**Tracked robot platform with flippers**

**Who needs it**
- A rental firm hires small radio-controlled robots to surveyors and inspection crews. They send cameras and sensors under floors, across rubble and up steps.
- Hirers are untrained. They stall robots against walls, drop them and tip them over.

**What it is**
- A small two-track carrier with powered flippers that help it over obstacles. It is supplied with a hand-held radio transmitter.

**What it must do**
- Carry 6.8 kg of the customer's equipment.
- Drive at 0.5 m/s or more, down to a nearly empty battery.
- Climb a 30 degree slope with full payload.
- Raise its nose onto a 150 mm step with full payload.
- Without payload, drive either way up and turn itself back over.
- Survive a 50 mm drop onto its flippers with full payload.
- Survive stalled tracks without burning out.
- Run up to two hours of light work, with rests, on one charge.

**Size and mass**
- At most 450 mm long, 420 mm wide and 150 mm high with the flippers folded.
- At most 8.5 kg without payload and transmitter, so that one person can carry it.
- At least 25 mm of ground clearance either way up.

**Use and safety**
- Outdoors in dry weather up to 40 °C, with dust and grit.
- It stops when the radio link is lost.
- One main switch cuts all drives. It can be reached either way up, and the ground cannot knock it.
- Batteries are ordinary packs that come out for charging.
- The rental workshop can tighten and replace worn running gear with hand tools.

**Making and price**
- 100 a year, at a middle price. Reliability on hire counts for more than the last saving.
- Built by a small robot workshop that cuts and machines metal and plastic. There is money for one mould at most, and assembly is by hand.

## Design

**What the hirer's abuse means in newtons**

I allow 6.8 kg for the robot, so it weighs 13.6 kg laden, or 133 N. On 30 degrees that asks 67 N along the slope, 33 N from each track.

Raising the nose turns the whole body about the flippers' axle. With both weights halfway along a 279.4 mm wheelbase, that takes 133 N × 0.14 m = 18.6 N m. A 50 mm drop brings in 133 × 0.05 = 6.7 J. The first number sizes the flipper drive, and the second decides whether it survives.

**Plain arms on the rear axle**

Flippers with tracks of their own would climb better. They need a second belt, and so a second mould, besides another set of wheels and drives. I choose plain arms, 216 mm from axle to tip centre.

They could sit at the front or the rear. The front wheels are driven, each by a gear head that sits on its axle, so no shaft can cross there. The rear wheels are idlers. They run freely on a shaft that crosses the tub and turns both arms. Swung forward and down, the arms lift the nose; swung on, they turn the robot over.

Separate arm motors would allow separate poses. One motor with its gears already fills most of the tub's 194 mm inside width, so one motor moves both arms.

**A box that works upside down**

The tub is 200 × 346 × 59 mm and is centred on the axles. The lugs reach 61.35 mm from the axle, which leaves 31.9 mm under either face.

The payload is fixed to the tub's 3 mm bottom, which then faces up. Wires and packs lie close behind it, and a drill or a long screw could start a fire. Four bosses welded to the outside therefore have M4 threads, 150 mm apart across and 240 mm along, centred on mid wheelbase. A screw that is too long stops on the tub's bottom. The bosses are only 5 mm high, which leaves 26.9 mm under them. Set screws keep grit out of the threads until a payload is fitted. The lid faces the ground, lies flush, and has four countersunk screws. Two rests on the side walls support it near mid length when it lands on a stone.

At 100 a year, 5052 aluminium cut by laser and bent needs no tooling. The tub is one blank with TIG-welded corners.

**Tracks and direct wheel drive**

The track takes the one mould. It is rubber cured round two endless cord bands, with 36 holes cut afterwards. A 14-tooth wheel engages them at 25.4 mm pitch. Peak wheel torque of 5 N m at the 56.6 mm pitch radius pulls 88 N. The two bands carry 540 N at 1 % stretch, so they stretch 0.16 %.

The wheel discs are 6.35 mm HDPE, routed from sheet. A chain from motor to wheel would spare the gearbox bearings, but adds two shafts and two more things to tension. I put a turned steel hub straight on each motor's 8 mm shaft. The price is that the track pulls on the motor's own bearings, with the wheel's centre 34 mm outside its pilot. Whether they bear its 88 N there, besides its tension and the robot's weight, has to be asked of the maker; if not, the hub needs its own bearing.

Each motor is a right-angle unit of 122 rpm at 24 V, rated at 1.7 N m. The 30 degree slope needs 33 N × 0.0566 m = 1.9 N m, so a climb runs above the continuous rating. The driver therefore gives 7 A for ten seconds, then 3.5 A. It drops to 2.3 A when a thermistor on either motor passes 90 °C.

**Finding 8.6:1 inside 54 mm**

The arm motor gives 2.45 N m and the arms need 18.6. One chain stage of 8.6:1 from a 10-tooth sprocket needs about 86 teeth, a wheel of 174 mm. The tub is 53.7 mm high inside.

I split the ratio. Hardened spur gears of 12 and 47 teeth, module 1, are followed by duplex ANSI 25 chain on 10 and 22 teeth. That makes 8.62:1 and, at 92 % efficiency, 19.4 N m. The margin over the lift is only 4 %, and gone at 7.5 kg. The arms turn at 5.5 rpm at 24 V.

Pinion shaft and jackshaft each run in two ball bearings, so the motor's shaft gives only torque. A milled bracket and a 7.94 mm plate hold the gears and motor as one frame.

**A clutch for the drop**

A stiff train would take the whole drop in its teeth. I clamp the large sprocket between two dry linings with 2.3 kN from disc springs. It slips at 2 × 0.35 × 2.3 kN × 15 mm = 24 N m, 1.3 times the laden lift. At that torque, 16 degrees of slip takes up 6.7 J. The robot sinks meanwhile and adds energy, so a laden drop slips further: at 7.5 kg only 4.4 of the 24 N m are left to brake 7.0 J, which takes up to about 90 degrees. The arms have no end stop and no position sensor, so a slip loses no setting.

At 24 N m the chain pulls 24 / 0.0223 = 1.08 kN, its full working load. A harder grip overloads it, so the slip torque's spread has to be measured.

**The shaft that everything hangs on**

I size it for one arm bearing alone. Its 24 / 0.216 = 111 N acts 90 mm outside the bearing, while the chain pulls 16 mm inside it. At the clutch's keyway that makes about 24.5 N m of bending and 24 N m of torque. On a 12.7 mm bar less its keyway (174 and 375 mm³) the combined stress is 179 MPa. In tempered 42CrMo4 I estimate a fatigue margin of 1.3 with the keyway's notch. A 10 mm shaft would double the stress and lose that margin. The track's peak pull, 177 N at 50 mm outside the bearing, adds about 8 N m if all three loads fall in line, and then uses up most of the margin: 1.07 is left. Before release the notch has to be calculated, or the bar thickened.

Only the last 10.7 mm at each end, which carry no torque, are turned down to 9.5 mm.

The arms are 9.5 mm HDPE. At the first lightening hole, 111 N × 157 mm bends them to about 6 MPa. Two M5 screws alone would press on the plastic with 23 MPa, close to its yield, so a steel dog on each hub drives the arm by a pocket.

**Tightening without dismantling**

Each end of the shaft runs in a self-aligning bronze bearing. Its block slides 5.6 mm each way on the side wall. A jack screw in the rear wall draws it aft to tighten the track, then four screws clamp it. The gear frame slides in longer slots, and its own jack screw tightens the chain.

Grit would wear bearings and bushes that lie open. A felt ring in each block wipes the shaft, and two more cover the ends of each idler's bush, one glued to the arm hub and one pressed onto the spacer, since glue doesn't hold on acetal. If the felt presses with 0.1 MPa at a friction of 0.3, a block's ring takes 200 mm² × 0.1 MPa × 0.3 × 6.35 mm = 0.04 N m. The idlers' rings only touch; 5 N on each costs a track 0.04 N m. On the arms all this adds about 0.1 N m.

**Power, wires and the switch**

Two 11.1 V, 2.2 Ah packs in series give 22.2 V and 49 Wh. They lie strapped in a padded tray and unplug for charging. A board with a 20 A fuse feeds two bought drivers, which stand between the drive motors. The board's fuse, diode and terminals aren't drawn yet.

No cable crosses a joint. The arm motor's leads have a loop, so that the frame can slide. The drive motors' leads go straight to their driver, which shorts them to brake at neutral. The aerial sits outside the metal box, inside the loop of the right track.

The main switch sits in a printed well behind the rear wall. Its lever ends 1.2 mm inside the wall's outer face. A stone narrower than the 21 mm opening could still reach it, so the lever locks, and moves only when it is pulled out. The opening is 44 mm wide, which leaves at least 15 mm on each side of the lever for a fingertip.

**Order of building and service**

1. Weld the tub and the payload's bosses, press in the standoffs, and weld in the lid's tabs and rests.
2. Screw in the drive motors before the wheels cover their screws, then the bearing blocks with their felt rings.
3. Build the gear frame and set the clutch on the bench, then fit both.
4. Pass the shaft through, key it and close the chain.
5. Fit idlers with their felt rings, arm hubs and drive wheels, then the tracks, and tighten them.
6. Add arms, switch, electronics, packs and lid.

In service, tracks, wheels and arms come off from outside. The lid's four screws come out for every charge.

**Check against the brief**

The model doesn't yet have the changes called for below: it still lacks the motors' brakes, and so still has the shorter wheelbase and tub. It also lacks the stronger arm motor and the lid's seal.

- Payload 6.8 kg: met on the level; slope and step are judged below. It screws to the four bosses, so nobody has to drill the tub's bottom; equipment with other holes needs a plate between.
- Speed: met by motor speed, 0.67 m/s at 22.2 V and 0.60 at the 19.8 V cut-off; to be tested under load.
- 30 degree slope: torque is met, 2.0 N m with a 7.5 kg robot against 2.5 at the 3.5 A limit, before the tracks' own friction. How long a climb may last is to be tested: once a motor passes 90 °C, the 1.7 N m that is left no longer climbs. Longer climbs need motors rated above 2.0 N m.
- 150 mm step: the nose rises 150 mm at 33 degrees of pitch. Rated torque is missed by 2 % at the robot's likely 7.5 kg and with the felt rings' drag, so the lift leans on the short peak of 24 N m. The arm driver doesn't time that peak, so the arm motor must give way to one rated above the lift. A payload centred ahead of mid wheelbase needs still more torque, and so does the longer wheelbase for the brakes: 140 N × 12.7 mm = 1.8 N m for each 25.4 mm. Climbing on is to be tested.
- Either way up, and turning over: the layout allows both, and turning over takes 74 N × 0.14 m = 10.3 N m of the 19.4; to be tested.
- 50 mm drop: not shown. The clutch may not stop a laden fall before the nose lands, and can't slip at all under an arm that points straight down. Both blows have to be worked out, then tested.
- Stalled tracks: limited by current and temperature; to be tested. Whether 2.3 A still overheats a stalled motor at 40 °C must be calculated first.
- Two hours: to be tested. It allows a mean of 1.1 A, and holding the brakes open takes part of that. At both drive motors' rated 2.3 A the packs last half an hour.
- Size: met without the motors' brakes, 408 × 368 × 133 mm, over the shaft's ends and the bowed tracks, with the axle fully aft. The brakes may add 42 mm of length at most; whether that is enough has to be worked out.
- Mass: to be weighed. The parts add up to about 7.5 kg without wires and brakes, inside the limit but above the 6.8 kg in my load cases. At 7.5 kg the laden lift takes 19.6 N m, just over the rated 19.4 and inside the clutch's 24.
- Clearance: met, 31.9 mm under the tub, 29.6 under the arms' roots and 26.9 under the payload's bosses.
- Dry, dusty, 40 °C: to be tested. Felt rings guard the shaft's bearings and the idlers' bushes; how long they keep grit out belongs to that test. The lid's 0.5 mm gap needs a seal, and the heat reaching the packs, 18 mm from cans at 90 °C, is still to be worked out.
- Radio loss: the receiver goes to neutral and the tracks brake; to be tested. The arms have no brake, and only motor drag through 1086:1 holds them. A shorted motor resists only while it turns, so the laden robot can creep down a slope, or a raised nose sink onto a hand. All three motors need brakes that springs close when link or switch cuts the drive. Only 2 mm are free between the left drive motor and the battery tray, and 13 between the right one and the gear frame, so wheelbase and tub must grow; by how much, and the brakes' torque, have to be worked out.
- Switch: met for cutting the drives and for reach. Flat ground cannot reach the lever, and a stone in the opening can push it but not pull it out, so neither throws the switch. The cost is a pinch with two fingers and one more movement to switch off. Whether the lock survives a stone wedged in by the laden robot, and whether gloved fingers manage it, is to be tested.
- Removable packs: met, by four lid screws, two straps and their plugs.
- Hand-tool service: met for tightening and for changing tracks, wheels and arms. The idlers' bushes and the shaft's bearings need a press, so I supply idlers and bearing blocks as spares with these already pressed in. Hand tools change them whole, at a higher price per repair.
- 100 a year with one mould: met, the track's.
- Price: not costed. The clutch and the hardened gears are where I spend for hire use.

design.py (build123d, millimetres) builds the pieces and their assembly, and ends with product, the parts list, where each made piece names the folder of its shop programs. Its other words: bodies: what moves as one, the first standing still; joins: how the copies of a body hold; joints: a tree, each at 0 in the pose drawn; couples: gears, screws, belts and cables; cables: drawn only; order: each copy with the way it comes from, and how far; show: about six seconds of the product at work; beside: lies by the product; in_place: wound, tied or threaded where it sits; carries: the load of its use; yearly: how many are made in a year; spec: the ratings, loads, sizes and flows of such a product; aside: pushed off its place meanwhile; drives: what moves each axis; tools: tool points with their payload; tolerances: datums, sizes and fits that matter, by piece. Part 1 of 3:

FILE: design.py
"""Compact tracked robot platform with flipper arms, and its radio transmitter.

The robot is laid out in the tub's frame, as it lies on the bench with the lid up: origin in the middle of
the arm shaft, x across, y forward, z toward the lid. 
Left and right are those of the robot with its lid up. Wheels, hubs and sprockets have their axis along their own z."""
from math import acos, asin, atan2, cos, degrees, pi, radians, sin, sqrt, tan

from build123d import *


# Tracks and wheels
WHEELBASE, TRACK_X = 279.4, 133.35
TRACK_W, BELT_T, TRACK_HOLE_D, TRACK_HOLES = 50.8, 4.5, 12.7, 36
PLY_W, PLY_T = 18, 1.2  # a band of cord along each edge, clear of the holes
LUG_H, LUG_END_H, LUG_W, LUG_BAR, LUG_SWEEP, LUG_DRAFT = 3.5, 2, 6, 26, 44, 15
TRACK_BOW = 5  # each run bows out by its slack
DISC_D, DISC_T, DISC_BORE = 106.7, 6.35, 25.4
TEETH, TOOTH_H, TOOTH_BASE, TOOTH_TIP, TOOTH_FILLET = 14, 6, 6.6, 1, 2
BOLT_CIRCLE, BOLT_HOLE = 54, 6.6
HUB_D, HUB_T, HUB_BOSS_D, HUB_L, HUB_BORE_L, HUB_SCREW_AT = 67, 3, 19, 28, 19, 20
HUB_PILOT_D, HUB_PILOT_H, HUB_DISH_D, DRILL_POINT = 25.2, 1.2, 16, 140
IDLER_HUB_D, IDLER_SEAT = 70, 15.825  # the bush is 0.1 larger
IDLER_PILOT_D, IDLER_PILOT_H = 25.3, 2.8
BUSH_D, BUSH_L, BUSH_FLANGE_D, BUSH_FLANGE_T = 15.875, 22.225, 22.225, 1.6  # 1/2 inch flanged bush
SPACER_D, SPACER_BORE, SPACER_L = 19, 13, 22
FELT_T, HUB_FELT_D, SPACER_FELT_D, FELT_GRIP = 5, 36, 32, 0.1  # rings against grit, inside the idler's bolts
TOOTH_STEP = 360 / TEETH
TRACK_PITCH = 2 * WHEELBASE / (TRACK_HOLES - TEETH)  # even all round at the plies, which lie under the lugs
PLY_R, PLY_AT = TRACK_PITCH / radians(TOOTH_STEP), (TRACK_W - PLY_W) / 2
BELT_R = DISC_D / 2 + BELT_T
TREAD_R = BELT_R + LUG_H
BOW_ANGLE = 2 * degrees(atan2(TRACK_BOW, WHEELBASE / 2))
BOW_R = WHEELBASE / 2 / sin(radians(BOW_ANGLE))  # from a run's centre of curvature to the axles

# Arms and their shaft
ARM_L, ARM_T, ARM_ROOT_R, ARM_TIP_R, ARM_EDGE_R = 216, 9.525, 31.75, 16, 1.5
ARM_HOLES = [(58.5, 39), (117, 31), (171, 22.5), (ARM_L, 16)]  # along the arm, diameter
ARM_SCREW_R, ARM_BORE = 11, 9.7
ARM_HUB_D, ARM_HUB_L, BOSS_D, BOSS_L, BOSS_SCREW_AT, ARM_THREAD_L = 32, 23.7, 24, 15, 7, 10
DOG_REAR, DOG_FRONT, DOG_W, DOG_T, DOG_R, DOG_PLAY = 18, 33, 34, 6, 5, 0.05  # the hub's driving dog
SHAFT_L, SHAFT_END_D = 368, 9.525  # its 3/8 inch ends pass through the arms
SHAFT_D, SHAFT_FIT, SHOULDER_SUNK = 12.7, 12.73, 1  # 1/2 inch ground bar, and the reamed bores on it; its shoulders lie inside the arm hubs
KEY_W, KEY_SEAT, KEYWAY_TO, HUB_KEY_L, CLUTCH_KEY_L = 3.175, 1.8, 7.85, 22.225, 38.1  # ANSI B17.1 square keys, 1/8 x 7/8 and 1/8 x 1 1/2 inch
RACE_D, RACE_W, BALL_D, BALL_W = 25.4, 9.9, 20.65, 12.7  # self-aligning bearing, 1/2 x 1 x 1/2 inch
BLOCK_REAR, BLOCK_FRONT, BLOCK_H, BLOCK_T, BLOCK_SEAT, BLOCK_BORE, BLOCK_THREAD_L = 24, 19, 37, 19, 25.35, 19, 9  # the seat is a press fit on the 1 inch race, and stays one when warm
END_PLAY, CHAMFER = 0.15, 0.5

# Tub and lid
TUB_W, TUB_H, FRONT_OVERHANG, REAR_OVERHANG, WALL, BEND_R, SEAM_GAP = 200, 59, 31.75, 35, 3.04, 4, 0.2
LID_T, LID_GAP, LID_CORNER_R, LID_SCREW_X, LID_SCREW_IN = 2.28, 0.5, 2, 77.5, 13
TAB_W, TAB_L, TAB_T, TAB_R, CLINCH_D = 20, 16, WALL, 5, 4.2
REST_W, REST_Y = 40, 148
MOUNT_D, MOUNT_T, MOUNT_PITCH = 20, 5, (150, 240)  # the payload's bosses, under the bottom
MITRE_STEPS = 6
TENSION = 5.6  # the axle slides this far each way
BLOCK_PITCH, SHAFT_SLOT_W = 24, 13.7  # the screws' slots are spread, so that the laser leaves a web beside the shaft's
TRACK_JACK_X = 92  # rear wall
SWITCH_AT, SWITCH_WINDOW, WINDOW_R, WELL_SCREW_PITCH = (-35, 15), (44, 21), 4, 55  # rear wall
AERIAL_AT, AERIAL_HOLE = (214, -16), 6.6  # right wall, inside the loop of the track, which guards the aerial
TUB_L, TUB_Y = WHEELBASE + FRONT_OVERHANG + REAR_OVERHANG, (WHEELBASE + FRONT_OVERHANG - REAR_OVERHANG) / 2
WALL_X, BOTTOM_Z, RIM_Z = TUB_W / 2 - WALL, -TUB_H / 2, TUB_H / 2
LID_Z, LID_SIZE = RIM_Z - LID_T, (TUB_W - 2 * (WALL + LID_GAP), TUB_L - 2 * (WALL + LID_GAP))
REAR_Y = WALL - REAR_OVERHANG
M3_CLEAR, M4_CLEAR, M5_CLEAR = 3.4, 4.5, 5.5
M3_SINK, M4_SINK, HEAD_SUNK = 6.8, 9.1, 0.04  # ISO 10642 heads

# Gear motors of the 42 mm series
MOTOR_CIRCLE, MOTOR_PILOT_D, MOTOR_PILOT_H, MOTOR_PILOT_HOLE = 35, 25, 2, 25.3
MOTOR_SHAFT_D, MOTOR_SHAFT_L, FLAT_R, MOTOR_FLAT_W = 8, 22, 3, 5.3
GEARBOX_D, CAN_D, CAN_L, ENCODER_L = 42, 45, 64, 16
HEAD_DEPTH, DRIVE_GEARBOX_L, ARM_GEARBOX_L = 46, 46, 53
MOTOR_HOLES = [(s * MOTOR_CIRCLE / sqrt(8), t * MOTOR_CIRCLE / sqrt(8)) for s in (-1, 1) for t in (-1, 1)]
DRIVE_TAIL = GEARBOX_D / 2 + DRIVE_GEARBOX_L + CAN_L  # from the wheel's axis back to the encoder

# Arm drive: a spur stage with hardened teeth, then ANSI 25-2 duplex chain, each with the largest wheel that fits in the tub
MODULE, PRESSURE_ANGLE, PINION_TEETH, GEAR_TEETH, SHIFT, BACKLASH = 1, 20, 12, 47, 0.3, 0.05  # the shift is taken off the wheel
GEAR_W, GEAR_GAP, GEAR_BORE, GEAR_SEAT_D, GEAR_HOLES, GEAR_HOLE_R, GEAR_HOLE_D = 12, 1, 11, 11.04, 6, 14, 9
GEAR_KEY_W, GEAR_KEY_L, GEAR_KEY_SEAT, GEAR_KEYWAY_TO = 4, 10, 2.5, 7.3  # DIN 6885 B
CHAIN_PITCH, ROLLER_D, CHAIN_H, CHAIN_INSIDE, CHAIN_PLATE_T, CHAIN_W, ROW_PITCH = 6.35, 3.3, 5.8, 3.18, 0.76, 14.3, 6.4
JACK_TEETH, ARM_TEETH, CHAIN_LINKS, CHAIN_X, CHAIN_ADJUST, CHAIN_EASE = 10, 22, 42, 67, 1.5, 0.2
ROW_T, ROW_BEVEL, ARM_SPROCKET_NECK_D, ARM_SPROCKET_BORE = 2.7, (1.5, 0.5), 33, 25
BEARING, SOCKET_BEARING = (8, 22, 7), (15, 24, 5)  # 608 and 6802: bore, outside, width
JOURNAL_OVER, JOURNAL_L, SEAT_RELIEF_D, SHOULDER_PLAY, PILOT_SEAT, PILOT_SEAT_L = 0.005, 6.8, 18, 0.1, 25.03, 2.5
JACK_D, PINION_W, PINION_NECK_D = 13, 12.8, 10
SOCKET_D, SOCKET_L, SOCKET_DRILL, SOCKET_RELIEF_R, SOCKET_SCREW_AT = 17, 15.5, 5.8, 2.2, 9
PLATE_T, CHEEK_T, FRAME_H, FRAME_R, GUARD_Z = 7.94, 12, 40, 4, 26  # the plate stands above gear and chain, and keeps the lid off them
FOOT_L, FOOT_W, FOOT_GAP, FOOT_SCREW_Z, POST_Y, POST_W, POST_H = 37, 12, 26, 8, 31.5, 8, 25
FOOT_THREAD_L, FOOT_DOWEL_L, DOWEL_D, DOWEL_PRESS, DOWEL_SLIP, DOWEL_SLOT_L = 10, 8, 4, 3.97, 4.03, 5
PLATE_START, PLATE_SCREW_YS, PLATE_SCREW_Z, CHAIN_JACK_X = 24, (67, 100), 13, 82.5
CHAIN_RATIO, GEAR_RATIO = ARM_TEETH / JACK_TEETH, GEAR_TEETH / PINION_TEETH


def chain_centres(links):
    """Centre distance of the two sprockets on a chain of so many links, eased so that it closes with a little slack."""
    free = links - (ARM_TEETH + JACK_TEETH) / 2
    return round(CHAIN_PITCH / 4 * (free + sqrt(free**2 - 2 * ((ARM_TEETH - JACK_TEETH) / pi) ** 2)) - CHAIN_EASE, 1)


JACK_Y = chain_centres(CHAIN_LINKS)
MOTOR_Y = JACK_Y - MODULE * (PINION_TEETH + GEAR_TEETH) / 2  # the pinion's shaft passes between the chain's runs
FOOT_Y = JACK_Y + FOOT_GAP + FOOT_W / 2
BRACKET_START, BRACKET_END = POST_Y - POST_W / 2, FOOT_Y + FOOT_W / 2
BRACKET_SCREWS = [(POST_Y, -FOOT_SCREW_Z), (FOOT_Y, -FOOT_SCREW_Z), (FOOT_Y, FOOT_SCREW_Z)]
PLATE_X, BLOCK_X = WALL_X - PLATE_T, WALL_X - BLOCK_T
CHEEK_X, GEAR_X = PLATE_X - FOOT_L, PLATE_X - GEAR_GAP - GEAR_W
ARM_MOTOR_X = CHEEK_X - CHEEK_T
SOCKET_X = CHEEK_X - SOCKET_BEARING[2]
PINION_Z = GEAR_X + (GEAR_W - PINION_W) / 2 - SOCKET_X  # from the socket's mouth
GEAR_KEY_X, GEAR_KEY_FLOOR = GEAR_X + GEAR_KEY_L / 2, GEAR_BORE / 2 - GEAR_KEY_SEAT
ROWS_W = ROW_PITCH + ROW_T

# Slip clutch: two disc springs press the arm sprocket between two dry linings with 2.3 kN. At a friction of 0.35 on a mean
# radius of 15 it slips at 24 N m; it is run in, and its nut set to that torque on the bench
CLUTCH_D, CLUTCH_L, CLUTCH_FLANGE_T, CLUTCH_FLATS, CLUTCH_PLAY = 37, 43.5, 3, 19, 0.2
CLUTCH_HUB_D, CLUTCH_PITCH, CLUTCH_THREAD_L, CLUTCH_TAIL_D, CLUTCH_TAIL_L = 22, 1, 14, 20.7, 8  # M22 x 1
CLUTCH_SCREW_D, CLUTCH_SCREW_L = 3, 4  # the tail's set screws
CLUTCH_JOURNAL_D = 21.96  # 22 e8: a running fit in the sprocket's bush once that is pressed in; the thread is 6g, and lets the bush pass
LINING_T, LINING_WEAR, PRESSURE_RING_T, CLUTCH_BUSH_L, CLUTCH_NUT = 1.5, 1, 4.5, 8, (34, 9.6)
DISC_SPRING, SPRING_FREE, SPRING_FITTED = (45, 22.4, 1.75), 3.05, 2.52  # DIN 2093 B 45: outside, bore, thickness; its heights
FLANGE_Z = ROWS_W / 2 + LINING_T  # these are counted from the chain's middle
CLUTCH_END = FLANGE_Z + CLUTCH_FLANGE_T - CLUTCH_L
CLUTCH_SCREW_Z, FLATS_Z, PRESSURE_RING_Z = CLUTCH_END + CLUTCH_TAIL_L / 2, LINING_WEAR - FLANGE_Z, -FLANGE_Z - PRESSURE_RING_T

# Electrics
DECK_T, BOARD_T = 1.52, 1.6
STANDOFF_D, STANDOFF_L = 4.2, 8
DECK_W, DECK_L, DECK_Y, DECK_R, DECK_PITCH = 96, 168, 216, 3, (84, 156)
DECK_NOTCH = (74, 9)  # wires come up here from under the battery tray
POWER_AT, POWER_SIZE, POWER_PITCH, BOARD_CORNER_R = (-19, 175), (56, 64), (48, 56), 2
SOCKETS_ON_BOARD, XT60_PITCH, XT60_H, XT60_HOLE = [(-17, -13), (-17, 7)], 7.2, 8, 4.5
SWITCH_TERMINAL, OUTPUT_TERMINALS, TERMINAL_PITCH = (10, -26), [(-10, 26), (10, 26)], 5.08
TRACK_DRIVER_AT, TRACK_DRIVER_SIZE, TRACK_DRIVER_PITCH, BARRIER_PITCH = (-10, 261), (52, 74), (45, 67), 8
ARM_DRIVER_AT, ARM_DRIVER_SIZE, ARM_DRIVER_PITCH = (30, 178), (35, 57), (28, 50)
RECEIVER_AT, RECEIVER_SIZE, PIN_PITCH, PLUG_GRIP = (33, 258), (26, 47, 15), 2.54, 0.04
RECEIVER_SOCKETS = [(0, -19 + 4 * k) for k in range(3)]
PACK, PACK_AT = (105, 24, 34), (-20, 106.5)
BALANCE_PLUG, BALANCE_IN = (7.5, 12.4, 4.1), 10  # JST XH, four poles
PAD_T, END_PAD_H = 3, 14
TRAY_T, TRAY_BEND_R, TRAY_H, TRAY_PITCH = 2.28, 2.4, 20, (84, 32)
STRAP_W, STRAP_T, STRAP_PITCH = 16, 1.2, 50
SWITCH_BODY, SWITCH_HOLE, TAG_PITCH, TAG_L = (28, 15, 18), 12.3, 16, 8
WELL_DEPTH, WELL_WALL, WELL_FLOOR, WELL_RIB, WELL_EAR, WELL_PILOT, WELL_PLAY = 20, 1.2, 2.5, 2, 8, 2.3, 0.3
AERIAL_D, AERIAL_L = 6, 31  # a quarter wave lies along the wall
SMA_D, SMA_PITCH, SMA_L, SMA_TAIL, SMA_GRIP, SMA_FLATS, SMA_NUT_T = 6.35, 0.706, 9, 5, 3.5, 8, 1.8  # 1/4-36 thread
POWER_WIRE_D, MOTOR_WIRE_D, ENCODER_WIRE_D, SENSOR_WIRE_D = 2.8, 2, 2.5, 1.3
CLIP_YS, CLIP_Z, CLIP_OFF = (52, 74), -15, 3.5
TIE_Y, TIE_W, TIE_T, TIE_ANGLE = 225, 3.6, 1.1, 45
THERMISTOR_D, THERMISTOR_H, THERMISTOR_L, THERMISTOR_Y = 5, 4, 8, 168  # on the slim end of the can, where its tie clears the wall by 0.9
DECK_Z = BOTTOM_Z + STANDOFF_L
BOARD_Z = DECK_Z + STANDOFF_L
BOARD_TOP = BOARD_Z + BOARD_T
PACK_Z = DECK_Z + TRAY_T + PAD_T
TRAY_L, TRAY_W = PACK[0] + 2 * (PAD_T + TRAY_T), 2 * PACK[1]

# Transmitter
RADIO_AT, RADIO_TURN, RADIO_DEPTH = (440, 95), 51, 46
GIMBAL_X, GIMBAL_Z, GIMBAL_R, THROTTLE_TILT = 52, 93, 27, 25
RADIO_OUTLINE = [(62, 2), (81, 18), (81, 108), (83, 116), (83, 134), (74, 145), (38, 147), (29, 156)]
RADIO_PANEL = [(56, 4), (63, 11), (63, 52), (41, 52), (37, 57)]
RADIO_CREST = [(20, 116), (26, 123), (26, 151)]
RADIO_WING = [(34, 124), (52, 126), (69, 120), (76, 128), (70, 139), (34, 142)]
RADIO_WAIST = [(17, 68), (21, 77), (21, 101), (23, 108)]
RADIO_GRIP = [(90, 94), (80, 94), (79, 84), (72, 70), (72, 23), (78, 20), (90, 20)]
RADIO_HANDLE = [(14, 172), (45, 175), (45, 182)]
RADIO_SEAM, BIND_AT, TOGGLE_TILT = 0.7, (-47, 14), 25
TOGGLES = [(47, 134, 18), (66, 131, 11)]  # x, z, length of the lever

# Stack along the arm shaft, from the middle outward
DISC_X = TRACK_X - DISC_T / 2
IDLER_OUT = TRACK_X + 1.5 * DISC_T
ARM_HUB_X = IDLER_OUT + BUSH_FLANGE_T + END_PLAY
ARM_X = ARM_HUB_X + ARM_HUB_L
SHOULDER_X = ARM_X + DOG_T - SHOULDER_SUNK
HUB_KEY_X = (ARM_HUB_X + SHOULDER_X) / 2
CLUTCH_KEY_X = CHAIN_X + ROWS_W / 2 - CLUTCH_KEY_L / 2
KEY_FLOOR = SHAFT_D / 2 - KEY_SEAT
KEYWAYS = [(x, length + KEY_W) for x, length in ((-HUB_KEY_X, HUB_KEY_L), (CLUTCH_KEY_X, CLUTCH_KEY_L), (HUB_KEY_X, HUB_KEY_L))]

ARM_ANGLE, TOOTH_ANGLE = 41, 45  # from the tub's y toward its z
DRIVE_TURN = {-1: TOOTH_ANGLE, 1: TOOTH_ANGLE + 2 * TOOTH_STEP}
IDLER_TURN = {-1: TOOTH_ANGLE - TOOTH_STEP, 1: TOOTH_ANGLE - 2 * TOOTH_STEP}
HOLE_STATION = (TOOTH_ANGLE + 90) / TOOTH_STEP % 1
AXLE_Z = 61.1
PITCH = ARM_ANGLE - degrees(asin((AXLE_Z - ARM_TIP_R) / ARM_L))
ATTITUDE = Rot(0, 0, 90) * Rot(180 - PITCH, 0, 0)
BODY = Pos(0, 0, AXLE_Z) * ATTITUDE
RADIO = Pos(*RADIO_AT, 0) * Rot(0, 0, RADIO_TURN)
FLIP = Rot(180, 0, 0)
SIDES = (-1, 1)
FOOTED = (Align.CENTER, Align.CENTER, Align.MIN)
HUNG = (Align.CENTER, Align.CENTER, Align.MAX)


def corners(pitch, centre=(0, 0)):
    """The four points of a rectangular hole pattern."""
    return [(centre[0] + s * pitch[0] / 2, centre[1] + t * pitch[1] / 2) for s in SIDES for t in SIDES]


def polar(radius, angle):
    return radius * cos(radians(angle)), radius * sin(radians(angle))


def point_length(diameter):
    """How far a drill's point runs ahead of its full diameter."""
    return diameter / 2 / tan(radians(DRILL_POINT / 2))


BLOCK_HOLES = corners((BLOCK_PITCH, BLOCK_PITCH))
PLATE_HOLES = [(y, s * PLATE_SCREW_Z) for y in PLATE_SCREW_YS for s in SIDES]
WELL_SCREWS = [(SWITCH_AT[0] + s * WELL_SCREW_PITCH / 2, SWITCH_AT[1]) for s in SIDES]
REAR_HOLES = [(place, M3_CLEAR) for place in WELL_SCREWS] + [((s * TRACK_JACK_X, 0), M4_CLEAR) for s in SIDES]
LIGHTENING_HOLES = [polar(GEAR_HOLE_R, (k + 0.5) * 360 / GEAR_HOLES) for k in range(GEAR_HOLES)]
BOLT_HOLES = [polar(BOLT_CIRCLE / 2, 90 * k) for k in range(4)]
LID_HOLES = corners((2 * LID_SCREW_X, TUB_L - 2 * LID_SCREW_IN))
TAB_HOLE_Y = LID_SCREW_IN - WALL
FLOOR_STANDOFFS = corners(DECK_PITCH, (0, DECK_Y)) + corners(TRAY_PITCH, PACK_AT)
MOUNTS = corners(MOUNT_PITCH, (0, WHEELBASE / 2))
BOARD_STANDOFFS = corners(POWER_PITCH, POWER_AT) + corners(TRACK_DRIVER_PITCH, TRACK_DRIVER_AT) + corners(ARM_DRIVER_PITCH, ARM_DRIVER_AT)


# ---------------------------------------------------------------- chassis

def wall_openings(side):
    """Slots and holes of one side wall: y, z, width, travel along y."""
    return ([(0, 0, SHAFT_SLOT_W, 2 * TENSION), (WHEELBASE, 0, MOTOR_PILOT_HOLE, 0)]
            + [(y, z, M4_CLEAR, 2 * TENSION) for y, z in BLOCK_HOLES]
            + [(y, z, M4_CLEAR, 2 * (TENSION + CHAIN_ADJUST)) for y, z in PLATE_HOLES if side > 0]
            + [(WHEELBASE + y, z, M4_CLEAR, 0) for y, z in MOTOR_HOLES])


def make_tub_wall(length, ear, mitred=False):
    """A wall with its bend, along z about the bend's axis: the floor joins at -y, the wall stands at +x."""
    with BuildPart() as wall:
        if mitred:  # the bend widens toward the ears, and closes the corner for the weld
            for step in range(MITRE_STEPS + 1):
                with BuildSketch(Plane((0, 0, 0), (*polar(1, 90 * step / MITRE_STEPS - 90), 0), (*polar(1, 90 * step / MITRE_STEPS), 0))):
                    with Locations((BEND_R + WALL / 2, 0)):
                        Rectangle(WALL, length + 2 * ear * step / MITRE_STEPS)
            loft()
        else:
            with BuildSketch(Plane.YZ):
                with Locations((-BEND_R - WALL / 2, 0)):
                    Rectangle(WALL, length)
            revolve(axis=Axis.Z, revolution_arc=90)
        with Locations((BEND_R, 0)):
            Box(WALL, TUB_H - BEND_R - WALL, length + 2 * ear, align=(Align.MIN, Align.MIN, Align.CENTER))
    return wall.part


def make_tub():
    """One blank with four walls bent up. The end walls lap the sides; the corners' TIG welds are drawn as open seams"""
    flat_w, flat_l = TUB_W - 2 * (BEND_R + WALL), TUB_L - 2 * (BEND_R + WALL)
    axis_z = BOTTOM_Z + WALL + BEND_R
    side_wall, end_wall = make_tub_wall(flat_l, BEND_R - SEAM_GAP), make_tub_wall(flat_w, BEND_R + WALL, mitred=True)
    with BuildPart() as tub:
        with Locations((0, TUB_Y, BOTTOM_Z)):
            Box(flat_w, flat_l, WALL, align=FOOTED)
        for s in SIDES:
            add(Plane((s * flat_w / 2, TUB_Y, axis_z), (s, 0, 0), (0, -s, 0)) * side_wall)
            add(Plane((0, TUB_Y + s * flat_l / 2, axis_z), (0, s, 0), (s, 0, 0)) * end_wall)
        for side in SIDES:
            with BuildSketch(Plane.YZ.offset(side * WALL_X)):
                for y, z, width, travel in wall_openings(side):
                    with Locations((y, z)):
                        SlotCenterToCenter(travel, width) if travel else Circle(width / 2)
            extrude(amount=side * WALL, mode=Mode.SUBTRACT)
        with Locations(Plane.YZ.offset(TUB_W / 2) * Pos(*AERIAL_AT)):
            Cylinder(AERIAL_HOLE / 2, WALL, align=HUNG, mode=Mode.SUBTRACT)
        with BuildSketch(Plane.XZ.offset(-REAR_Y)):
            for place, diameter in REAR_HOLES:
                with Locations(place):
                    Circle(diameter / 2)
            with Locations(SWITCH_AT):
                RectangleRounded(*SWITCH_WINDOW, WINDOW_R)
        extrude(amount=WALL, mode=Mode.SUBTRACT)
        with BuildSketch(Plane.XY.offset(BOTTOM_Z)):
            with Locations(*FLOOR_STANDOFFS):
                Circle(STANDOFF_D / 2)
        extrude(amount=WALL, mode=Mode.SUBTRACT)
    return tub.part


def tab_outline(width):
    with BuildSketch() as outline:
        Rectangle(width, TAB_L, align=(Align.CENTER, Align.MIN))
        fillet(outline.vertices().group_by(Axis.Y)[-1], TAB_R)
    return outline.sketch


def make_lid_tab():
    """Welded to an end wall along y = 0, in a jig that holds it by its steel clinch nut; the lid comes off for every charge."""
    with BuildPart() as tab:
        extrude(tab_outline(TAB_W), amount=TAB_T)
        with Locations((0, TAB_HOLE_Y)):
            Hole(CLINCH_D / 2)
    return tab.part


def make_lid_rest():
    """Welded to a side wall along y = 0, at mid span. With the laden robot bumping onto a stone at 2 g, the lid gives 1.5 at most over the packs."""
    with BuildPart() as rest:
        extrude(tab_outline(REST_W), amount=TAB_T)
    return rest.part


def make_payload_boss():
    """Welded to the outside of the tub's bottom, which closes its thread: no screw reaches the wires and packs."""
    with BuildPart() as boss:
        Cylinder(MOUNT_D / 2, MOUNT_T, align=FOOTED)
        Hole(4 / 2)  # M4
    return boss.part


def make_lid():
    """Lies flush inside the rim, on the four tabs and the two rests."""
    with BuildPart() as lid:
        with BuildSketch():
            RectangleRounded(*LID_SIZE, LID_CORNER_R)
        extrude(amount=LID_T)
        with Locations(*[(x, y, LID_T) for x, y in LID_HOLES]):
            CounterSinkHole(M3_CLEAR / 2, M3_SINK / 2, counter_sink_angle=90)
    return lid.part


# ---------------------------------------------------------------- tracks and wheels

def track_station(count):
    """The tread's plane so many pitches round the track: x along the tread, z outward."""
    lead = BOW_ANGLE / TOOTH_STEP
    half, count = divmod((count - lead) % TRACK_HOLES, TRACK_HOLES / 2)
    wrapped = TEETH / 2 - 2 * lead
    if count <= wrapped:  # round a wheel
        angle = BOW_ANGLE - 90 + count * TOOTH_STEP
        spot = Vector(WHEELBASE / 2, 0) + Vector(*polar(BELT_R, angle))
    else:  # along a run
        angle = 90 + BOW_ANGLE * (2 * (count - wrapped) / (TRACK_HOLES / 2 - wrapped) - 1)
        spot = Vector(0, -BOW_R * cos(radians(BOW_ANGLE))) + Vector(*polar(BOW_R + BELT_R, angle))
    angle += 180 * half
    return Plane(Vector(WHEELBASE / 2, 0) + spot * (1 - 2 * half), polar(1, angle + 90), polar(1, angle))


def track_outline(radius):
    x, y = polar(radius, 90 - BOW_ANGLE)
    with BuildSketch() as outline:
        with BuildLine():
            ThreePointArc((WHEELBASE + x, -y), (WHEELBASE + radius, 0), (WHEELBASE + x, y))
            ThreePointArc((WHEELBASE + x, y), (WHEELBASE / 2, radius + TRACK_BOW), (-x, y))
            ThreePointArc((-x, y), (-radius, 0), (-x, -y))
            ThreePointArc((-x, -y), (WHEELBASE / 2, -radius - TRACK_BOW), (WHEELBASE + x, -y))
        make_face()
    return outline.sketch


def make_belt():
    """Endless rubber belt with chevron lugs, as it fills its mould."""
    front = (HOLE_STATION - 0.5) * TRACK_PITCH - LUG_W / 2
    edge, inner_bar = TRACK_W / 2 + 3, LUG_BAR / 2 - LUG_W * tan(radians(LUG_SWEEP / 2))
    wing = [(front, LUG_BAR / 2), (front + (edge - LUG_BAR / 2) / tan(radians(LUG_SWEEP)), edge),
            (front + LUG_W + (edge - inner_bar) / tan(radians(LUG_SWEEP)), edge), (front + LUG_W, inner_bar)]
    with BuildPart() as crown:  # the lugs fall toward the belt's edges
        extrude(track_outline(TREAD_R), amount=TRACK_W / 2, both=True)
        for face in crown.faces().filter_by(Axis.Z):
            chamfer(face.edges(), LUG_H - LUG_END_H, (TRACK_W - LUG_BAR) / 2 - 2, reference=face)
    with BuildPart() as lug:
        with BuildSketch(Plane.XY.offset(-BELT_T / 2)):
            Polygon(*wing[::-1], *[(x, -y) for x, y in wing], align=None)
        extrude(amount=BELT_T / 2 + LUG_H + 0.2, taper=LUG_DRAFT)
    with BuildPart() as belt:
        with Locations(*[track_station(k).location for k in range(TRACK_HOLES)]):
            add(lug.part)
        add(crown.part, mode=Mode.INTERSECT)
        extrude(track_outline(BELT_R), amount=TRACK_W / 2, both=True)
        extrude(track_outline(DISC_D / 2), amount=TRACK_W, both=True, mode=Mode.SUBTRACT)
    return belt.part


def make_track_plies():
    """An endless band of polyester cord that carries the pull, on the pitch line."""
    with BuildPart() as plies:
        extrude(track_outline(PLY_R + PLY_T / 2), amount=PLY_W / 2, both=True)
        extrude(track_outline(PLY_R - PLY_T / 2), amount=PLY_W, both=True, mode=Mode.SUBTRACT)
    return plies.part


def make_track():
    with BuildPart() as track:
        add(make_belt())
        with Locations(*[(0, 0, s * PLY_AT) for s in SIDES]):
            add(make_track_plies(), mode=Mode.SUBTRACT)
        with Locations(*[track_station(k + HOLE_STATION).location for k in range(TRACK_HOLES)]):
            Cylinder(TRACK_HOLE_D / 2, 3 * BELT_T, mode=Mode.SUBTRACT)
    return track.part


def wheel_outline():
    rim = DISC_D / 2
    with BuildSketch() as outline:
        Circle(rim)
        with PolarLocations(rim - 0.5, TEETH):
            Polygon((0, -TOOTH_BASE / 2), (TOOTH_H + 0.5, -TOOTH_TIP / 2), (TOOTH_H + 0.5, TOOTH_TIP / 2), (0, TOOTH_BASE / 2), align=None)
        fillet([v for v in outline.vertices() if Vector(v).length < rim + 0.1], TOOTH_FILLET)
    return outline.sketch


def make_wheel_disc():
    with BuildPart() as disc:
        extrude(wheel_outline(), amount=DISC_T)
        Hole(DISC_BORE / 2)
        with Locations(*BOLT_HOLES):
            Hole(BOLT_HOLE / 2)
    return disc.part


def drive_hub_profile():
    """Radius and height from the boss's end round to the dish; the wheel disc lies on z = 0."""
    boss, rim, pilot, c = HUB_BOSS_D / 2, HUB_D / 2, HUB_PILOT_D / 2, CHAMFER
    back = [(boss - c, -HUB_L), (boss, c - HUB_L), (boss, -HUB_T - 2), (boss + 2, -HUB_T), (rim - c, -HUB_T), (rim, c - HUB_T)]
    face = [(rim, 0), (pilot, 0), (pilot, HUB_PILOT_H - c), (pilot - c, HUB_PILOT_H), (HUB_DISH_D / 2, HUB_PILOT_H), (0, HUB_PILOT_H - point_length(HUB_DISH_D))]
    return back, face


def make_drive_hub():
    back, face = drive_hub_profile()
    bore = MOTOR_SHAFT_D / 2
    floor = HUB_BORE_L - HUB_L
    with BuildPart() as hub:
        with BuildSketch(Plane.XZ):
            Polygon(*back, *face, (0, floor + point_length(MOTOR_SHAFT_D)), (bore, floor), (bore, CHAMFER - HUB_L), (bore + CHAMFER, -HUB_L), align=None)
        revolve(axis=Axis.Z)
        with Locations(*BOLT_HOLES):
            Hole(BOLT_HOLE / 2)
        with Locations(Pos(0, 0, -HUB_SCREW_AT) * Rot(0, 0, 45) * Rot(0, 90, 0)):  # M5, onto the shaft's flat
            Cylinder(5 / 2, HUB_BOSS_D, align=FOOTED, mode=Mode.SUBTRACT)
    return hub.part


def make_idler_hub():
    """Its pilot centres the disc, and one bush runs through both hubs."""
    with BuildPart() as hub:
        Cylinder(IDLER_PILOT_D / 2, IDLER_PILOT_H, align=HUNG)
        Hole(IDLER_SEAT / 2)
        chamfer(hub.edges().group_by(Axis.Z)[0], CHAMFER)
        Cylinder(IDLER_HUB_D / 2, DISC_T, align=FOOTED)
        Hole(IDLER_SEAT / 2)
        with Locations(*BOLT_HOLES):
            Hole(BOLT_HOLE / 2)
    return hub.part


def make_idler_spacer():
    with BuildPart() as spacer:
        Cylinder(SPACER_D / 2, SPACER_L, align=FOOTED)
        Hole(SPACER_BORE / 2)
        chamfer(spacer.edges().filter_by(GeomType.CIRCLE), CHAMFER)
    return spacer.part


# ---------------------------------------------------------------- arms

def tapered_outline(root_r, tip_r, length):
    """Two circles on the x axis and their tangents."""
    angle = 90 - degrees(asin((root_r - tip_r) / length))
    (x0, y0), (x1, y1) = polar(root_r, angle), polar(tip_r, angle)
    with BuildSketch() as outline:
        with BuildLine():
            ThreePointArc((x0, y0), (-root_r, 0), (x0, -y0))
            Line((x0, -y0), (length + x1, -y1))
            ThreePointArc((length + x1, -y1), (length + tip_r, 0), (length + x1, y1))
            Line((length + x1, y1), (x0, y0))
        make_face()
    return outline.sketch


def dog_outline(play=0):
    with BuildSketch() as outline:
        with Locations(((DOG_FRONT - DOG_REAR) / 2, 0)):
            RectangleRounded(DOG_REAR + DOG_FRONT + 2 * play, DOG_W + 2 * play, DOG_R + play)
    return outline.sketch


def make_arm():
    with BuildPart() as arm:
        extrude(tapered_outline(ARM_ROOT_R, ARM_TIP_R, ARM_L), amount=ARM_T)
        fillet(arm.edges().filter_by(Axis.Z, reverse=True), ARM_EDGE_R)
        for along, diameter in ARM_HOLES:
            with Locations((along, 0)):
                Hole(diameter / 2)
        Hole(ARM_BORE / 2)
        with Locations((0, ARM_SCREW_R), (0, -ARM_SCREW_R)):
            Hole(M5_CLEAR / 2)
        extrude(dog_outline(DOG_PLAY), amount=DOG_T, mode=Mode.SUBTRACT)  # pocket for the hub's dog
    return arm.part


def set_screw_holes(z, d=4):
    """Tapped: one over the key on +x, and one onto the shaft, which takes up the bore's play."""
    with BuildPart() as holes:
        with Locations(Pos(0, 0, z) * Rot(0, 90, 0), Pos(0, 0, z) * Rot(-90, 0, 0)):
            Cylinder(d / 2, BOSS_D, align=FOOTED)
    return holes.part


def make_arm_hub():
    """Its boss is the collar that holds the idler. Its dog lies in the arm's pocket and drives it; the screws only keep the arm on."""
    top = ARM_HUB_L + DOG_T
    with BuildPart() as hub:
        Cylinder(BOSS_D / 2, BOSS_L, align=FOOTED)
        with Locations((0, 0, BOSS_L)):
            Cylinder(ARM_HUB_D / 2, ARM_HUB_L - BOSS_L, align=FOOTED)
        extrude(Pos(0, 0, ARM_HUB_L) * dog_outline(), amount=DOG_T)
        Hole(SHAFT_FIT / 2)
        chamfer(hub.edges().group_by(Axis.Z)[0] + hub.edges().group_by(Axis.Z)[-1], CHAMFER)
        Box(KEYWAY_TO, KEY_W, top, align=(Align.MIN, Align.CENTER, Align.MIN), mode=Mode.SUBTRACT)
        with Locations((0, ARM_SCREW_R, top), (0, -ARM_SCREW_R, top)):  # M5, for the arm
            Hole(5 / 2, ARM_THREAD_L)
            Hole(4.2 / 2, ARM_THREAD_L + 2.5)
        add(set_screw_holes(BOSS_SCREW_AT), mode=Mode.SUBTRACT)
    return hub.part


def make_arm_shaft():
    """Quenched and tempered bar, at its full size wherever it carries torque. Three keyways in one line keep both arms at one angle."""
    with BuildPart() as shaft:
        Cylinder(SHAFT_D / 2, 2 * SHOULDER_X)
        chamfer(shaft.edges().filter_by(GeomType.CIRCLE), CHAMFER)
        Cylinder(SHAFT_END_D / 2, SHAFT_L)
        chamfer(shaft.edges().group_by(Axis.Z)[0] + shaft.edges().group_by(Axis.Z)[-1], CHAMFER)
        with BuildSketch(Plane.YZ.offset(KEY_FLOOR)):
            for along, length in KEYWAYS:
                with Locations((0, along)):
                    SlotOverall(length, KEY_W, rotation=90)
        extrude(amount=KEY_W, mode=Mode.SUBTRACT)
    return shaft.part


# ---------------------------------------------------------------- arm drive

def bearing_block_outline():
    with BuildSketch() as outline:
        with Locations((-BLOCK_REAR, 0)):
            RectangleRounded(BLOCK_REAR + BLOCK_FRONT, BLOCK_H, FRAME_R, align=(Align.MIN, Align.CENTER))
    return outline.sketch


def make_bearing_block():
    """Slides on a side wall, and brings its bearing close to the chain. A jack screw from the rear wall draws it aft to tension the track."""
    with BuildPart() as block:
        extrude(bearing_block_outline(), amount=BLOCK_T)
        Hole(BLOCK_BORE / 2)
        with Locations(FLIP):
            CounterSinkHole(BLOCK_SEAT / 2, BLOCK_SEAT / 2 + CHAMFER, RACE_W, 90)
        with Locations(*[(x, y, BLOCK_T) for x, y in BLOCK_HOLES]):  # M4
            Hole(4 / 2, BLOCK_THREAD_L)
            Hole(3.3 / 2, BLOCK_THREAD_L + 3)
        with Locations(Pos(0, 0, TRACK_JACK_X - BLOCK_X) * Rot(0, -90, 0)):  # M4, for the jack screw
            Cylinder(4 / 2, BLOCK_REAR, align=FOOTED, mode=Mode.SUBTRACT)
    return block.part


def drive_plate_outline():
    with BuildSketch() as outline:
        with Locations((PLATE_START, -FRAME_H / 2)):
            RectangleRounded(BRACKET_END - PLATE_START, FRAME_H / 2 + GUARD_Z, FRAME_R, align=Align.MIN)
    return outline.sketch


def make_drive_plate():
    """Carries the gear stage and its motor, and slides with them in slots of the right wall to tension the chain."""
    with BuildPart() as plate:
        extrude(drive_plate_outline(), amount=PLATE_T)
        with Locations(*[Pos(x, 0) * FLIP for x in (MOTOR_Y, JACK_Y)]):
            CounterSinkHole(BEARING[1] / 2, BEARING[1] / 2 + CHAMFER, BEARING[2], 90)
            Hole(SEAT_RELIEF_D / 2)
        with Locations(*[Pos(x, 0) * FLIP for x in (POST_Y, FOOT_Y)]):
            CounterSinkHole(DOWEL_PRESS / 2, DOWEL_PRESS / 2 + CHAMFER, counter_sink_angle=90)
        with Locations(*PLATE_HOLES):  # M4
            Hole(4 / 2)
        with Locations(*[(x, y, PLATE_T) for x, y in BRACKET_SCREWS]):
            CounterSinkHole(M4_CLEAR / 2, M4_SINK / 2, counter_sink_angle=90)
    return plate.part


def motor_bracket_outline():
    with BuildSketch() as outline:
        with Locations((BRACKET_START, 0)):
            RectangleRounded(BRACKET_END - BRACKET_START, FRAME_H, FRAME_R, align=(Align.MIN, Align.CENTER))
    return outline.sketch


def make_motor_bracket():
    """A bridge: the motor hangs on its cheek, and its foot and post are dowelled to the plate. The post stands inside the chain, and takes its jack screw."""
    top = CHEEK_T + FOOT_L
    with BuildPart() as bracket:
        extrude(motor_bracket_outline(), amount=top)
        with BuildSketch(Plane.XY.offset(CHEEK_T)):
            with Locations((FOOT_Y - FOOT_W / 2, 0)):
                Rectangle(FOOT_Y, 2 * FRAME_H, align=(Align.MAX, Align.CENTER))
            with Locations((POST_Y, 0)):
                Rectangle(POST_W, POST_H, mode=Mode.SUBTRACT)
        extrude(amount=FOOT_L, mode=Mode.SUBTRACT)
        with Locations(Pos(MOTOR_Y, 0) * FLIP):  # the motor's pilot, in line with the pinion's inner bearing
            CounterSinkHole(PILOT_SEAT / 2, PILOT_SEAT / 2 + CHAMFER, PILOT_SEAT_L, 90)
        with Locations((MOTOR_Y, 0, CHEEK_T)):
            CounterSinkHole(SOCKET_BEARING[1] / 2, SOCKET_BEARING[1] / 2 + CHAMFER, CHEEK_T, 90)
            with Locations(*MOTOR_HOLES):
                Hole(M4_CLEAR / 2, CHEEK_T)
        with Locations((JACK_Y, 0, CHEEK_T)):
            CounterSinkHole(BEARING[1] / 2, BEARING[1] / 2 + CHAMFER, BEARING[2], 90)
            Hole(SEAT_RELIEF_D / 2, CHEEK_T)
        with Locations(*[(x, y, top) for x, y in BRACKET_SCREWS]):  # M4
            Hole(4 / 2, FOOT_THREAD_L)
            Hole(3.3 / 2, FOOT_THREAD_L + 3)
        with Locations((POST_Y, 0, top)):
            CounterSinkHole(DOWEL_SLIP / 2, DOWEL_SLIP / 2 + CHAMFER, FOOT_DOWEL_L, 90)
            Hole(3.8 / 2, FOOT_DOWEL_L + 1)
        with BuildSketch(Plane.XY.offset(top)):  # the second dowel only clocks it
            with Locations((FOOT_Y, 0)):
                SlotOverall(DOWEL_SLOT_L, DOWEL_SLIP)
        extrude(amount=-FOOT_DOWEL_L, mode=Mode.SUBTRACT)
        with Locations((POST_Y, FOOT_SCREW_Z, CHAIN_JACK_X - ARM_MOTOR_X)):  # M4, for the jack screw
            Cylinder(4 / 2, POST_W, rotation=(0, 90, 0), mode=Mode.SUBTRACT)
    return bracket.part


def gear_tip_radius(teeth, shift):
    return MODULE * (teeth / 2 + 1 + shift)


def gear_outline(teeth, shift):
    """Involute teeth, one of them on +x."""
    alpha, tip = radians(PRESSURE_ANGLE), gear_tip_radius(teeth, shift)
    base, root = MODULE * teeth / 2 * cos(alpha), tip - 2.25 * MODULE
    at_base = (pi / 2 + 2 * shift * tan(alpha) - BACKLASH / MODULE) / teeth + tan(alpha) - alpha
    start = max(base, root + 0.4 * MODULE)
    rolls = [acos(base / (start + (tip - start) * k / 4)) for k in range(5)]
    flank = [polar(base / cos(roll), degrees(at_base - tan(roll) + roll)) for roll in rolls]
    foot = polar(root - 0.1, degrees(atan2(flank[0][1] + 0.25 * MODULE, flank[0][0])))
    with BuildSketch() as tooth:
        with BuildLine():
            Spline(*[(x, -y) for x, y in flank])
            ThreePointArc((flank[-1][0], -flank[-1][1]), (tip, 0), flank[-1])
            Spline(*flank[::-1])
            Polyline(flank[0], foot, (foot[0], -foot[1]), (flank[0][0], -flank[0][1]))
        make_face()
    with BuildSketch() as outline:
        Circle(root)
        with PolarLocations(0, teeth):
            add(tooth.sketch)
    return outline.sketch


def make_gear_wheel():
    """Keyed and pressed onto the jackshaft."""
    with BuildPart() as wheel:
        extrude(gear_outline(GEAR_TEETH, -SHIFT), amount=GEAR_W)
        with Locations(Pos(0, 0, GEAR_W), FLIP):
            CounterSinkHole(GEAR_BORE / 2, GEAR_BORE / 2 + CHAMFER, counter_sink_angle=90)
        Box(GEAR_KEYWAY_TO, GEAR_KEY_W, GEAR_W, align=(Align.MIN, Align.CENTER, Align.MIN), mode=Mode.SUBTRACT)
        with Locations(*LIGHTENING_HOLES):
            Hole(GEAR_HOLE_D / 2)
    return wheel.part


def journal(bearing, shoulder, end):
    """Radius and height along a bearing's seat, from its shoulder out to the chamfered end."""
    r = (bearing[0] + JOURNAL_OVER) / 2
    return [(r, shoulder), (r, end - CHAMFER if end > shoulder else end + CHAMFER), (r - CHAMFER, end)]


def pinion_shaft_profile():
    """Radius and height outside: from the socket's mouth at z = 0 to its end, then on over neck and pinion."""
    seat, tip, neck = SOCKET_BEARING[2], gear_tip_radius(PINION_TEETH, SHIFT), PINION_NECK_D / 2
    shoulder = PLATE_X - SHOULDER_PLAY - SOCKET_X
    socket = [*journal(SOCKET_BEARING, seat, 0)[::-1], (SOCKET_D / 2, seat), (SOCKET_D / 2, SOCKET_L)]
    pinion = [(neck, SOCKET_L + SOCKET_D / 2 - neck), (neck, PINION_Z), (tip, PINION_Z), (tip, PINION_Z + PINION_W), (neck, PINION_Z + PINION_W), (neck, shoulder)]
    return socket, pinion + journal(BEARING, shoulder, shoulder + JOURNAL_L)


def socket_outline():
    """The D of the motor's 8 mm shaft, its flat on -x; a relief at each end of the flat lets the cutter clear the shaft's corners."""
    with BuildSketch() as outline:
        Circle(MOTOR_SHAFT_D / 2)
        with Locations((-FLAT_R, 0)):
            Rectangle(MOTOR_SHAFT_D, MOTOR_SHAFT_D, align=(Align.MAX, Align.CENTER), mode=Mode.SUBTRACT)
        with Locations((SOCKET_RELIEF_R - FLAT_R, 0)):
            SlotCenterToCenter(MOTOR_FLAT_W, 2 * SOCKET_RELIEF_R, rotation=90)
    return outline.sketch

def make_pinion_shaft():
    """Runs in two bearings of its own, so that the motor's shaft gives only torque, by its flat: 95 MPa at 3 N m. The neck lets the hob run out."""
    socket, pinion = pinion_shaft_profile()
    drill, mouth = SOCKET_DRILL / 2, MOTOR_SHAFT_D / 2 + CHAMFER
    with BuildPart() as shaft:
        with BuildSketch(Plane.XZ):
            Polygon(*socket, *pinion, (0, pinion[-1][1]), (0, SOCKET_L + point_length(SOCKET_DRILL)), (drill, SOCKET_L), (drill, mouth - drill), (mouth, 0), align=None)
        revolve(axis=Axis.Z)
        extrude(socket_outline(), amount=SOCKET_L, mode=Mode.SUBTRACT)
        with BuildSketch(Plane.XY.offset(PINION_Z)):
            Circle(SOCKET_D / 2)
            add(gear_outline(PINION_TEETH, SHIFT), mode=Mode.SUBTRACT)
        extrude(amount=PINION_W, mode=Mode.SUBTRACT)
        with Locations(Pos(0, 0, SOCKET_SCREW_AT) * Rot(0, 90, 0)):  # M4: its screw only holds flat against flat
            Cylinder(4 / 2, SOCKET_D, align=FOOTED, mode=Mode.SUBTRACT)
    return shaft.part


def pitch_radius(teeth):
    return CHAIN_PITCH / 2 / sin(pi / teeth)


def sprocket_tip_radius(teeth):
    return round(CHAIN_PITCH * (0.6 + 1 / tan(pi / teeth)) / 2, 1)


def sprocket_outline(teeth):
    """ANSI 25 teeth, with a roller seat on +x; their flanks are straight"""
    seat, flank = ROLLER_D / 2 + 0.05, radians(35)
    with BuildSketch() as outline:
        Circle(sprocket_tip_radius(teeth))
        with PolarLocations(pitch_radius(teeth), teeth):
            Circle(seat, mode=Mode.SUBTRACT)
            x, y = -seat * sin(flank), seat * cos(flank)
            Polygon((x, -y), (x + 3, -y - 3 * tan(flank)), (x + 3, y + 3 * tan(flank)), (x, y), align=None, mode=Mode.SUBTRACT)
    return outline.sketch


def rows_profile(teeth, neck_d):
    """Radius and height over the two bevelled rows of a duplex sprocket, upward; their middle is z = 0."""
    tip, (deep, wide), outer, inner = sprocket_tip_radius(teeth), ROW_BEVEL, ROWS_W / 2, ROWS_W / 2 - ROW_T
    upper = [(neck_d / 2, inner), (tip - deep, inner), (tip, inner + wide), (tip, outer - wide), (tip - deep, outer)]
    return [(r, -z) for r, z in upper[::-1]] + upper


def sprocket_gaps(teeth):
    with BuildPart() as gaps:
        with BuildSketch():
            Circle(sprocket_tip_radius(teeth) + 1)
            add(sprocket_outline(teeth), mode=Mode.SUBTRACT)
        extrude(amount=ROWS_W / 2, both=True)
    return gaps.part


def jackshaft_profile():
    """Radius and height from the cheek's end up to the rows, and from the rows to the plate's end; z = 0 is the chain's middle."""
    r, seat = JACK_D / 2, GEAR_SEAT_D / 2
    low, gear, high = CHEEK_X + SHOULDER_PLAY - CHAIN_X, GEAR_X - CHAIN_X, PLATE_X - SHOULDER_PLAY - CHAIN_X
    inner = [*journal(BEARING, low, low - JOURNAL_L)[::-1], (r - CHAMFER, low), (r, low + CHAMFER), (r, -ROWS_W / 2)]
    outer = [(r, ROWS_W / 2), (r, gear), (seat, gear), (seat, high - CHAMFER), (seat - CHAMFER, high), *journal(BEARING, high, high + JOURNAL_L)]
    return inner, outer


def make_jackshaft():
    """The small sprocket is cut on it; the gear wheel sits against its shoulder."""
    inner, outer = jackshaft_profile()
    with BuildPart() as shaft:
        with BuildSketch(Plane.XZ):
            Polygon((0, inner[0][1]), *inner, *rows_profile(JACK_TEETH, JACK_D), *outer, (0, outer[-1][1]), align=None)
        revolve(axis=Axis.Z)
        add(sprocket_gaps(JACK_TEETH), mode=Mode.SUBTRACT)
        with BuildSketch(Plane.YZ.offset(GEAR_KEY_FLOOR)):
            with Locations((0, GEAR_KEY_X - CHAIN_X)):
                SlotOverall(GEAR_KEY_L + GEAR_KEY_W, GEAR_KEY_W, rotation=90)
        extrude(amount=JACK_D, mode=Mode.SUBTRACT)
    return shaft.part


def make_arm_sprocket():
    """A duplex plate wheel on a bush. It drives the clutch's linings by its two ground faces."""
    face = ROWS_W / 2
    with BuildPart() as sprocket:
        with BuildSketch(Plane.XZ):
            Polygon((0, -face), *rows_profile(ARM_TEETH, ARM_SPROCKET_NECK_D), (0, face), align=None)
        revolve(axis=Axis.Z)
        add(sprocket_gaps(ARM_TEETH), mode=Mode.SUBTRACT)
        with Locations((0, 0, face)):
            CounterSinkHole(ARM_SPROCKET_BORE / 2, ARM_SPROCKET_BORE / 2 + CHAMFER, counter_sink_angle=90)
    return sprocket.part


def clutch_hub_profile():
    """Radius and height from the tail's end over thread and journal to the flange's back."""
    tail, hub, rim, thread = CLUTCH_TAIL_D / 2, CLUTCH_HUB_D / 2, CLUTCH_D / 2, CLUTCH_END + CLUTCH_TAIL_L
    back, seat, run_out = FLANGE_Z + CLUTCH_FLANGE_T, CLUTCH_JOURNAL_D / 2, thread + CLUTCH_THREAD_L
    return [(tail - CHAMFER, CLUTCH_END), (tail, CLUTCH_END + CHAMFER), (tail, thread), (hub, thread + hub - tail), (hub, run_out),
            (seat, run_out + CLUTCH_PITCH), (seat, FLANGE_Z), (rim, FLANGE_Z), (rim, back - CHAMFER), (rim - CHAMFER, back)]


def make_clutch_hub():
    """Keyed to the arm shaft. Its flange backs one lining, and its two flats drive the pressure ring behind the other."""
    profile = clutch_hub_profile()
    back = profile[-1][1]
    with BuildPart() as hub:
        with BuildSketch(Plane.XZ):
            Polygon((0, CLUTCH_END), *profile, (0, back), align=None)
        revolve(axis=Axis.Z)
        with Locations(Pos(0, 0, back), Pos(0, 0, CLUTCH_END) * FLIP):
            CounterSinkHole(SHAFT_FIT / 2, SHAFT_FIT / 2 + CHAMFER, counter_sink_angle=90)
        with Locations(*[(0, s * CLUTCH_FLATS, FLATS_Z) for s in SIDES]):
            Box(CLUTCH_HUB_D, CLUTCH_FLATS, CLUTCH_L, align=HUNG, mode=Mode.SUBTRACT)
        Box(KEYWAY_TO, KEY_W, 2 * CLUTCH_L, align=(Align.MIN, Align.CENTER, Align.CENTER), mode=Mode.SUBTRACT)
        add(set_screw_holes(CLUTCH_SCREW_Z, CLUTCH_SCREW_D), mode=Mode.SUBTRACT)
    return hub.part


def make_pressure_ring():
    """Slides on the hub's flats, so that a slip turns neither springs nor nut."""
    with BuildPart() as ring:
        with BuildSketch():
            Circle(CLUTCH_D / 2)
        extrude(amount=PRESSURE_RING_T)
        with BuildSketch():
            Circle((CLUTCH_HUB_D + CLUTCH_PLAY) / 2)
            Rectangle(CLUTCH_D, CLUTCH_FLATS + CLUTCH_PLAY, mode=Mode.INTERSECT)
        extrude(amount=PRESSURE_RING_T, mode=Mode.SUBTRACT)
    return ring.part


def chain_pins():
    """The chain's pins round the arm sprocket at the origin and the jackshaft on +x, and the angle of a seat on the jackshaft."""
    big, small = pitch_radius(ARM_TEETH), pitch_radius(JACK_TEETH)
    leave = 90 - degrees(asin((big - small) / JACK_Y))
    on_big, on_small = ARM_TEETH * (1 - leave / 180), JACK_TEETH * leave / 180
    on_run = (CHAIN_LINKS - on_big - on_small) / 2
    pins, jack_turn = [], 0
    for k in range(CHAIN_LINKS):
        count = ((ARM_ANGLE - leave) * ARM_TEETH / 360) % 1 + k
        if count <= on_big:
            pins.append(Vector(*polar(big, leave + count * 360 / ARM_TEETH)))
        elif on_run < count - on_big <= on_run + on_small:
            jack_turn = (count - on_big - on_run) * 360 / JACK_TEETH - leave
            pins.append(Vector(JACK_Y, 0) + Vector(*polar(small, jack_turn)))
        else:
            outward = count - on_big <= on_run
            share = (count - on_big if outward else CHAIN_LINKS - count) / on_run
            way = Vector(*polar(1, -leave if outward else leave))
            pins.append(way * big * (1 - share) + (Vector(JACK_Y, 0) + way * small) * share)
    return pins, jack_turn


JACK_TURN = chain_pins()[1]
MOTOR_TURN = 75 + ((180 - JACK_TURN) * GEAR_RATIO + 180 / PINION_TEETH - 75) % (360 / PINION_TEETH)  # in mesh, its set screw toward the lid


def make_chain():
    pins = chain_pins()[0]
    with BuildPart() as chain:
        for layer in (0, 1):  # inner links, then outer links
            off = CHAIN_INSIDE / 2 + (layer + 0.5) * CHAIN_PLATE_T
            with BuildSketch(*[Plane.XY.offset(ROW_PITCH / 2 + s * off) for s in SIDES]):
                for a, b in list(zip(pins, pins[1:] + pins[:1]))[layer::2]:
                    with Locations((a + b) / 2):
                        SlotCenterToCenter((b - a).length, CHAIN_H - 0.7 * layer, rotation=degrees(atan2(b.Y - a.Y, b.X - a.X)))
            extrude(amount=CHAIN_PLATE_T / 2, both=True)
        with Locations(*[pin + Vector(0, 0, ROW_PITCH / 2) for pin in pins]):
            Cylinder(ROLLER_D / 2, CHAIN_INSIDE)
        mirror(about=Plane.XY)
        with Locations(*pins):
            Cylinder(2.3 / 2, CHAIN_W)
    return chain.part


# ---------------------------------------------------------------- bought units

def make_planetary_motor(gearbox_l):
    """Gearbox and motor can, hanging from z = 0."""
    r, tail = GEARBOX_D / 2, -gearbox_l - CAN_L
    with BuildPart() as motor:
        with BuildSketch(Plane.XZ):
            Polygon((0, 0), (0, tail), (r - 1, tail), (r, tail + 1), (r, tail + 24), (CAN_D / 2, tail + 24), (CAN_D / 2, -gearbox_l - 6),
                    (r, -gearbox_l - 6), (r, -gearbox_l - 1), (r - 1, -gearbox_l), (r, 1 - gearbox_l), (r, -0.5), (r - 0.5, 0), align=None)
        revolve(axis=Axis.Z)
        with BuildSketch(*[Plane((*polar(r - 3, a), tail + 13), (*polar(1, a + 90), 0), (*polar(1, a), 0)) for a in (0, 90, 180, 270)]):
            SlotOverall(16, 7)  # cooling slots
        extrude(amount=4, mode=Mode.SUBTRACT)
    return motor.part


def make_motor_with_face(body):
    """Adds the pilot, four M4 holes and the output bearing's bore to a face on z = 0."""
    with BuildPart() as motor:
        add(body)
        Cylinder(MOTOR_PILOT_D / 2, MOTOR_PILOT_H, align=FOOTED)
        with Locations(*MOTOR_HOLES):  # M4
            Hole(4 / 2, 8)
        with Locations((0, 0, MOTOR_PILOT_H)):
            Hole(MOTOR_SHAFT_D / 2 + 0.01, 20 + MOTOR_PILOT_H)
    return motor.part


def make_arm_motor():
    with BuildPart() as motor:
        add(make_planetary_motor(ARM_GEARBOX_L))
        with Locations((0, 0, -ARM_GEARBOX_L - CAN_L)):
            Cylinder(7, 4, align=HUNG)
            with Locations((15, 3), (15, -3)):  # solder tags
                Box(4, 0.8, 5, align=HUNG)
    return make_motor_with_face(motor.part)


def make_drive_motor():
    """Right-angle head with its face on z = 0; the motor lies along -x."""
    with BuildPart() as motor:
        Box(GEARBOX_D, GEARBOX_D, HEAD_DEPTH, align=HUNG)
        chamfer(motor.edges().filter_by(Axis.X), 2)
        add(Pos(-GEARBOX_D / 2, 0, -HEAD_DEPTH / 2) * Rot(0, 90, 0) * make_planetary_motor(DRIVE_GEARBOX_L))
    return make_motor_with_face(motor.part)


def make_encoder():
    with BuildPart() as cap:
        Cylinder(GEARBOX_D / 2, ENCODER_L, align=HUNG)
        fillet(cap.edges().sort_by(Axis.Z)[0], 2)
    return cap.part
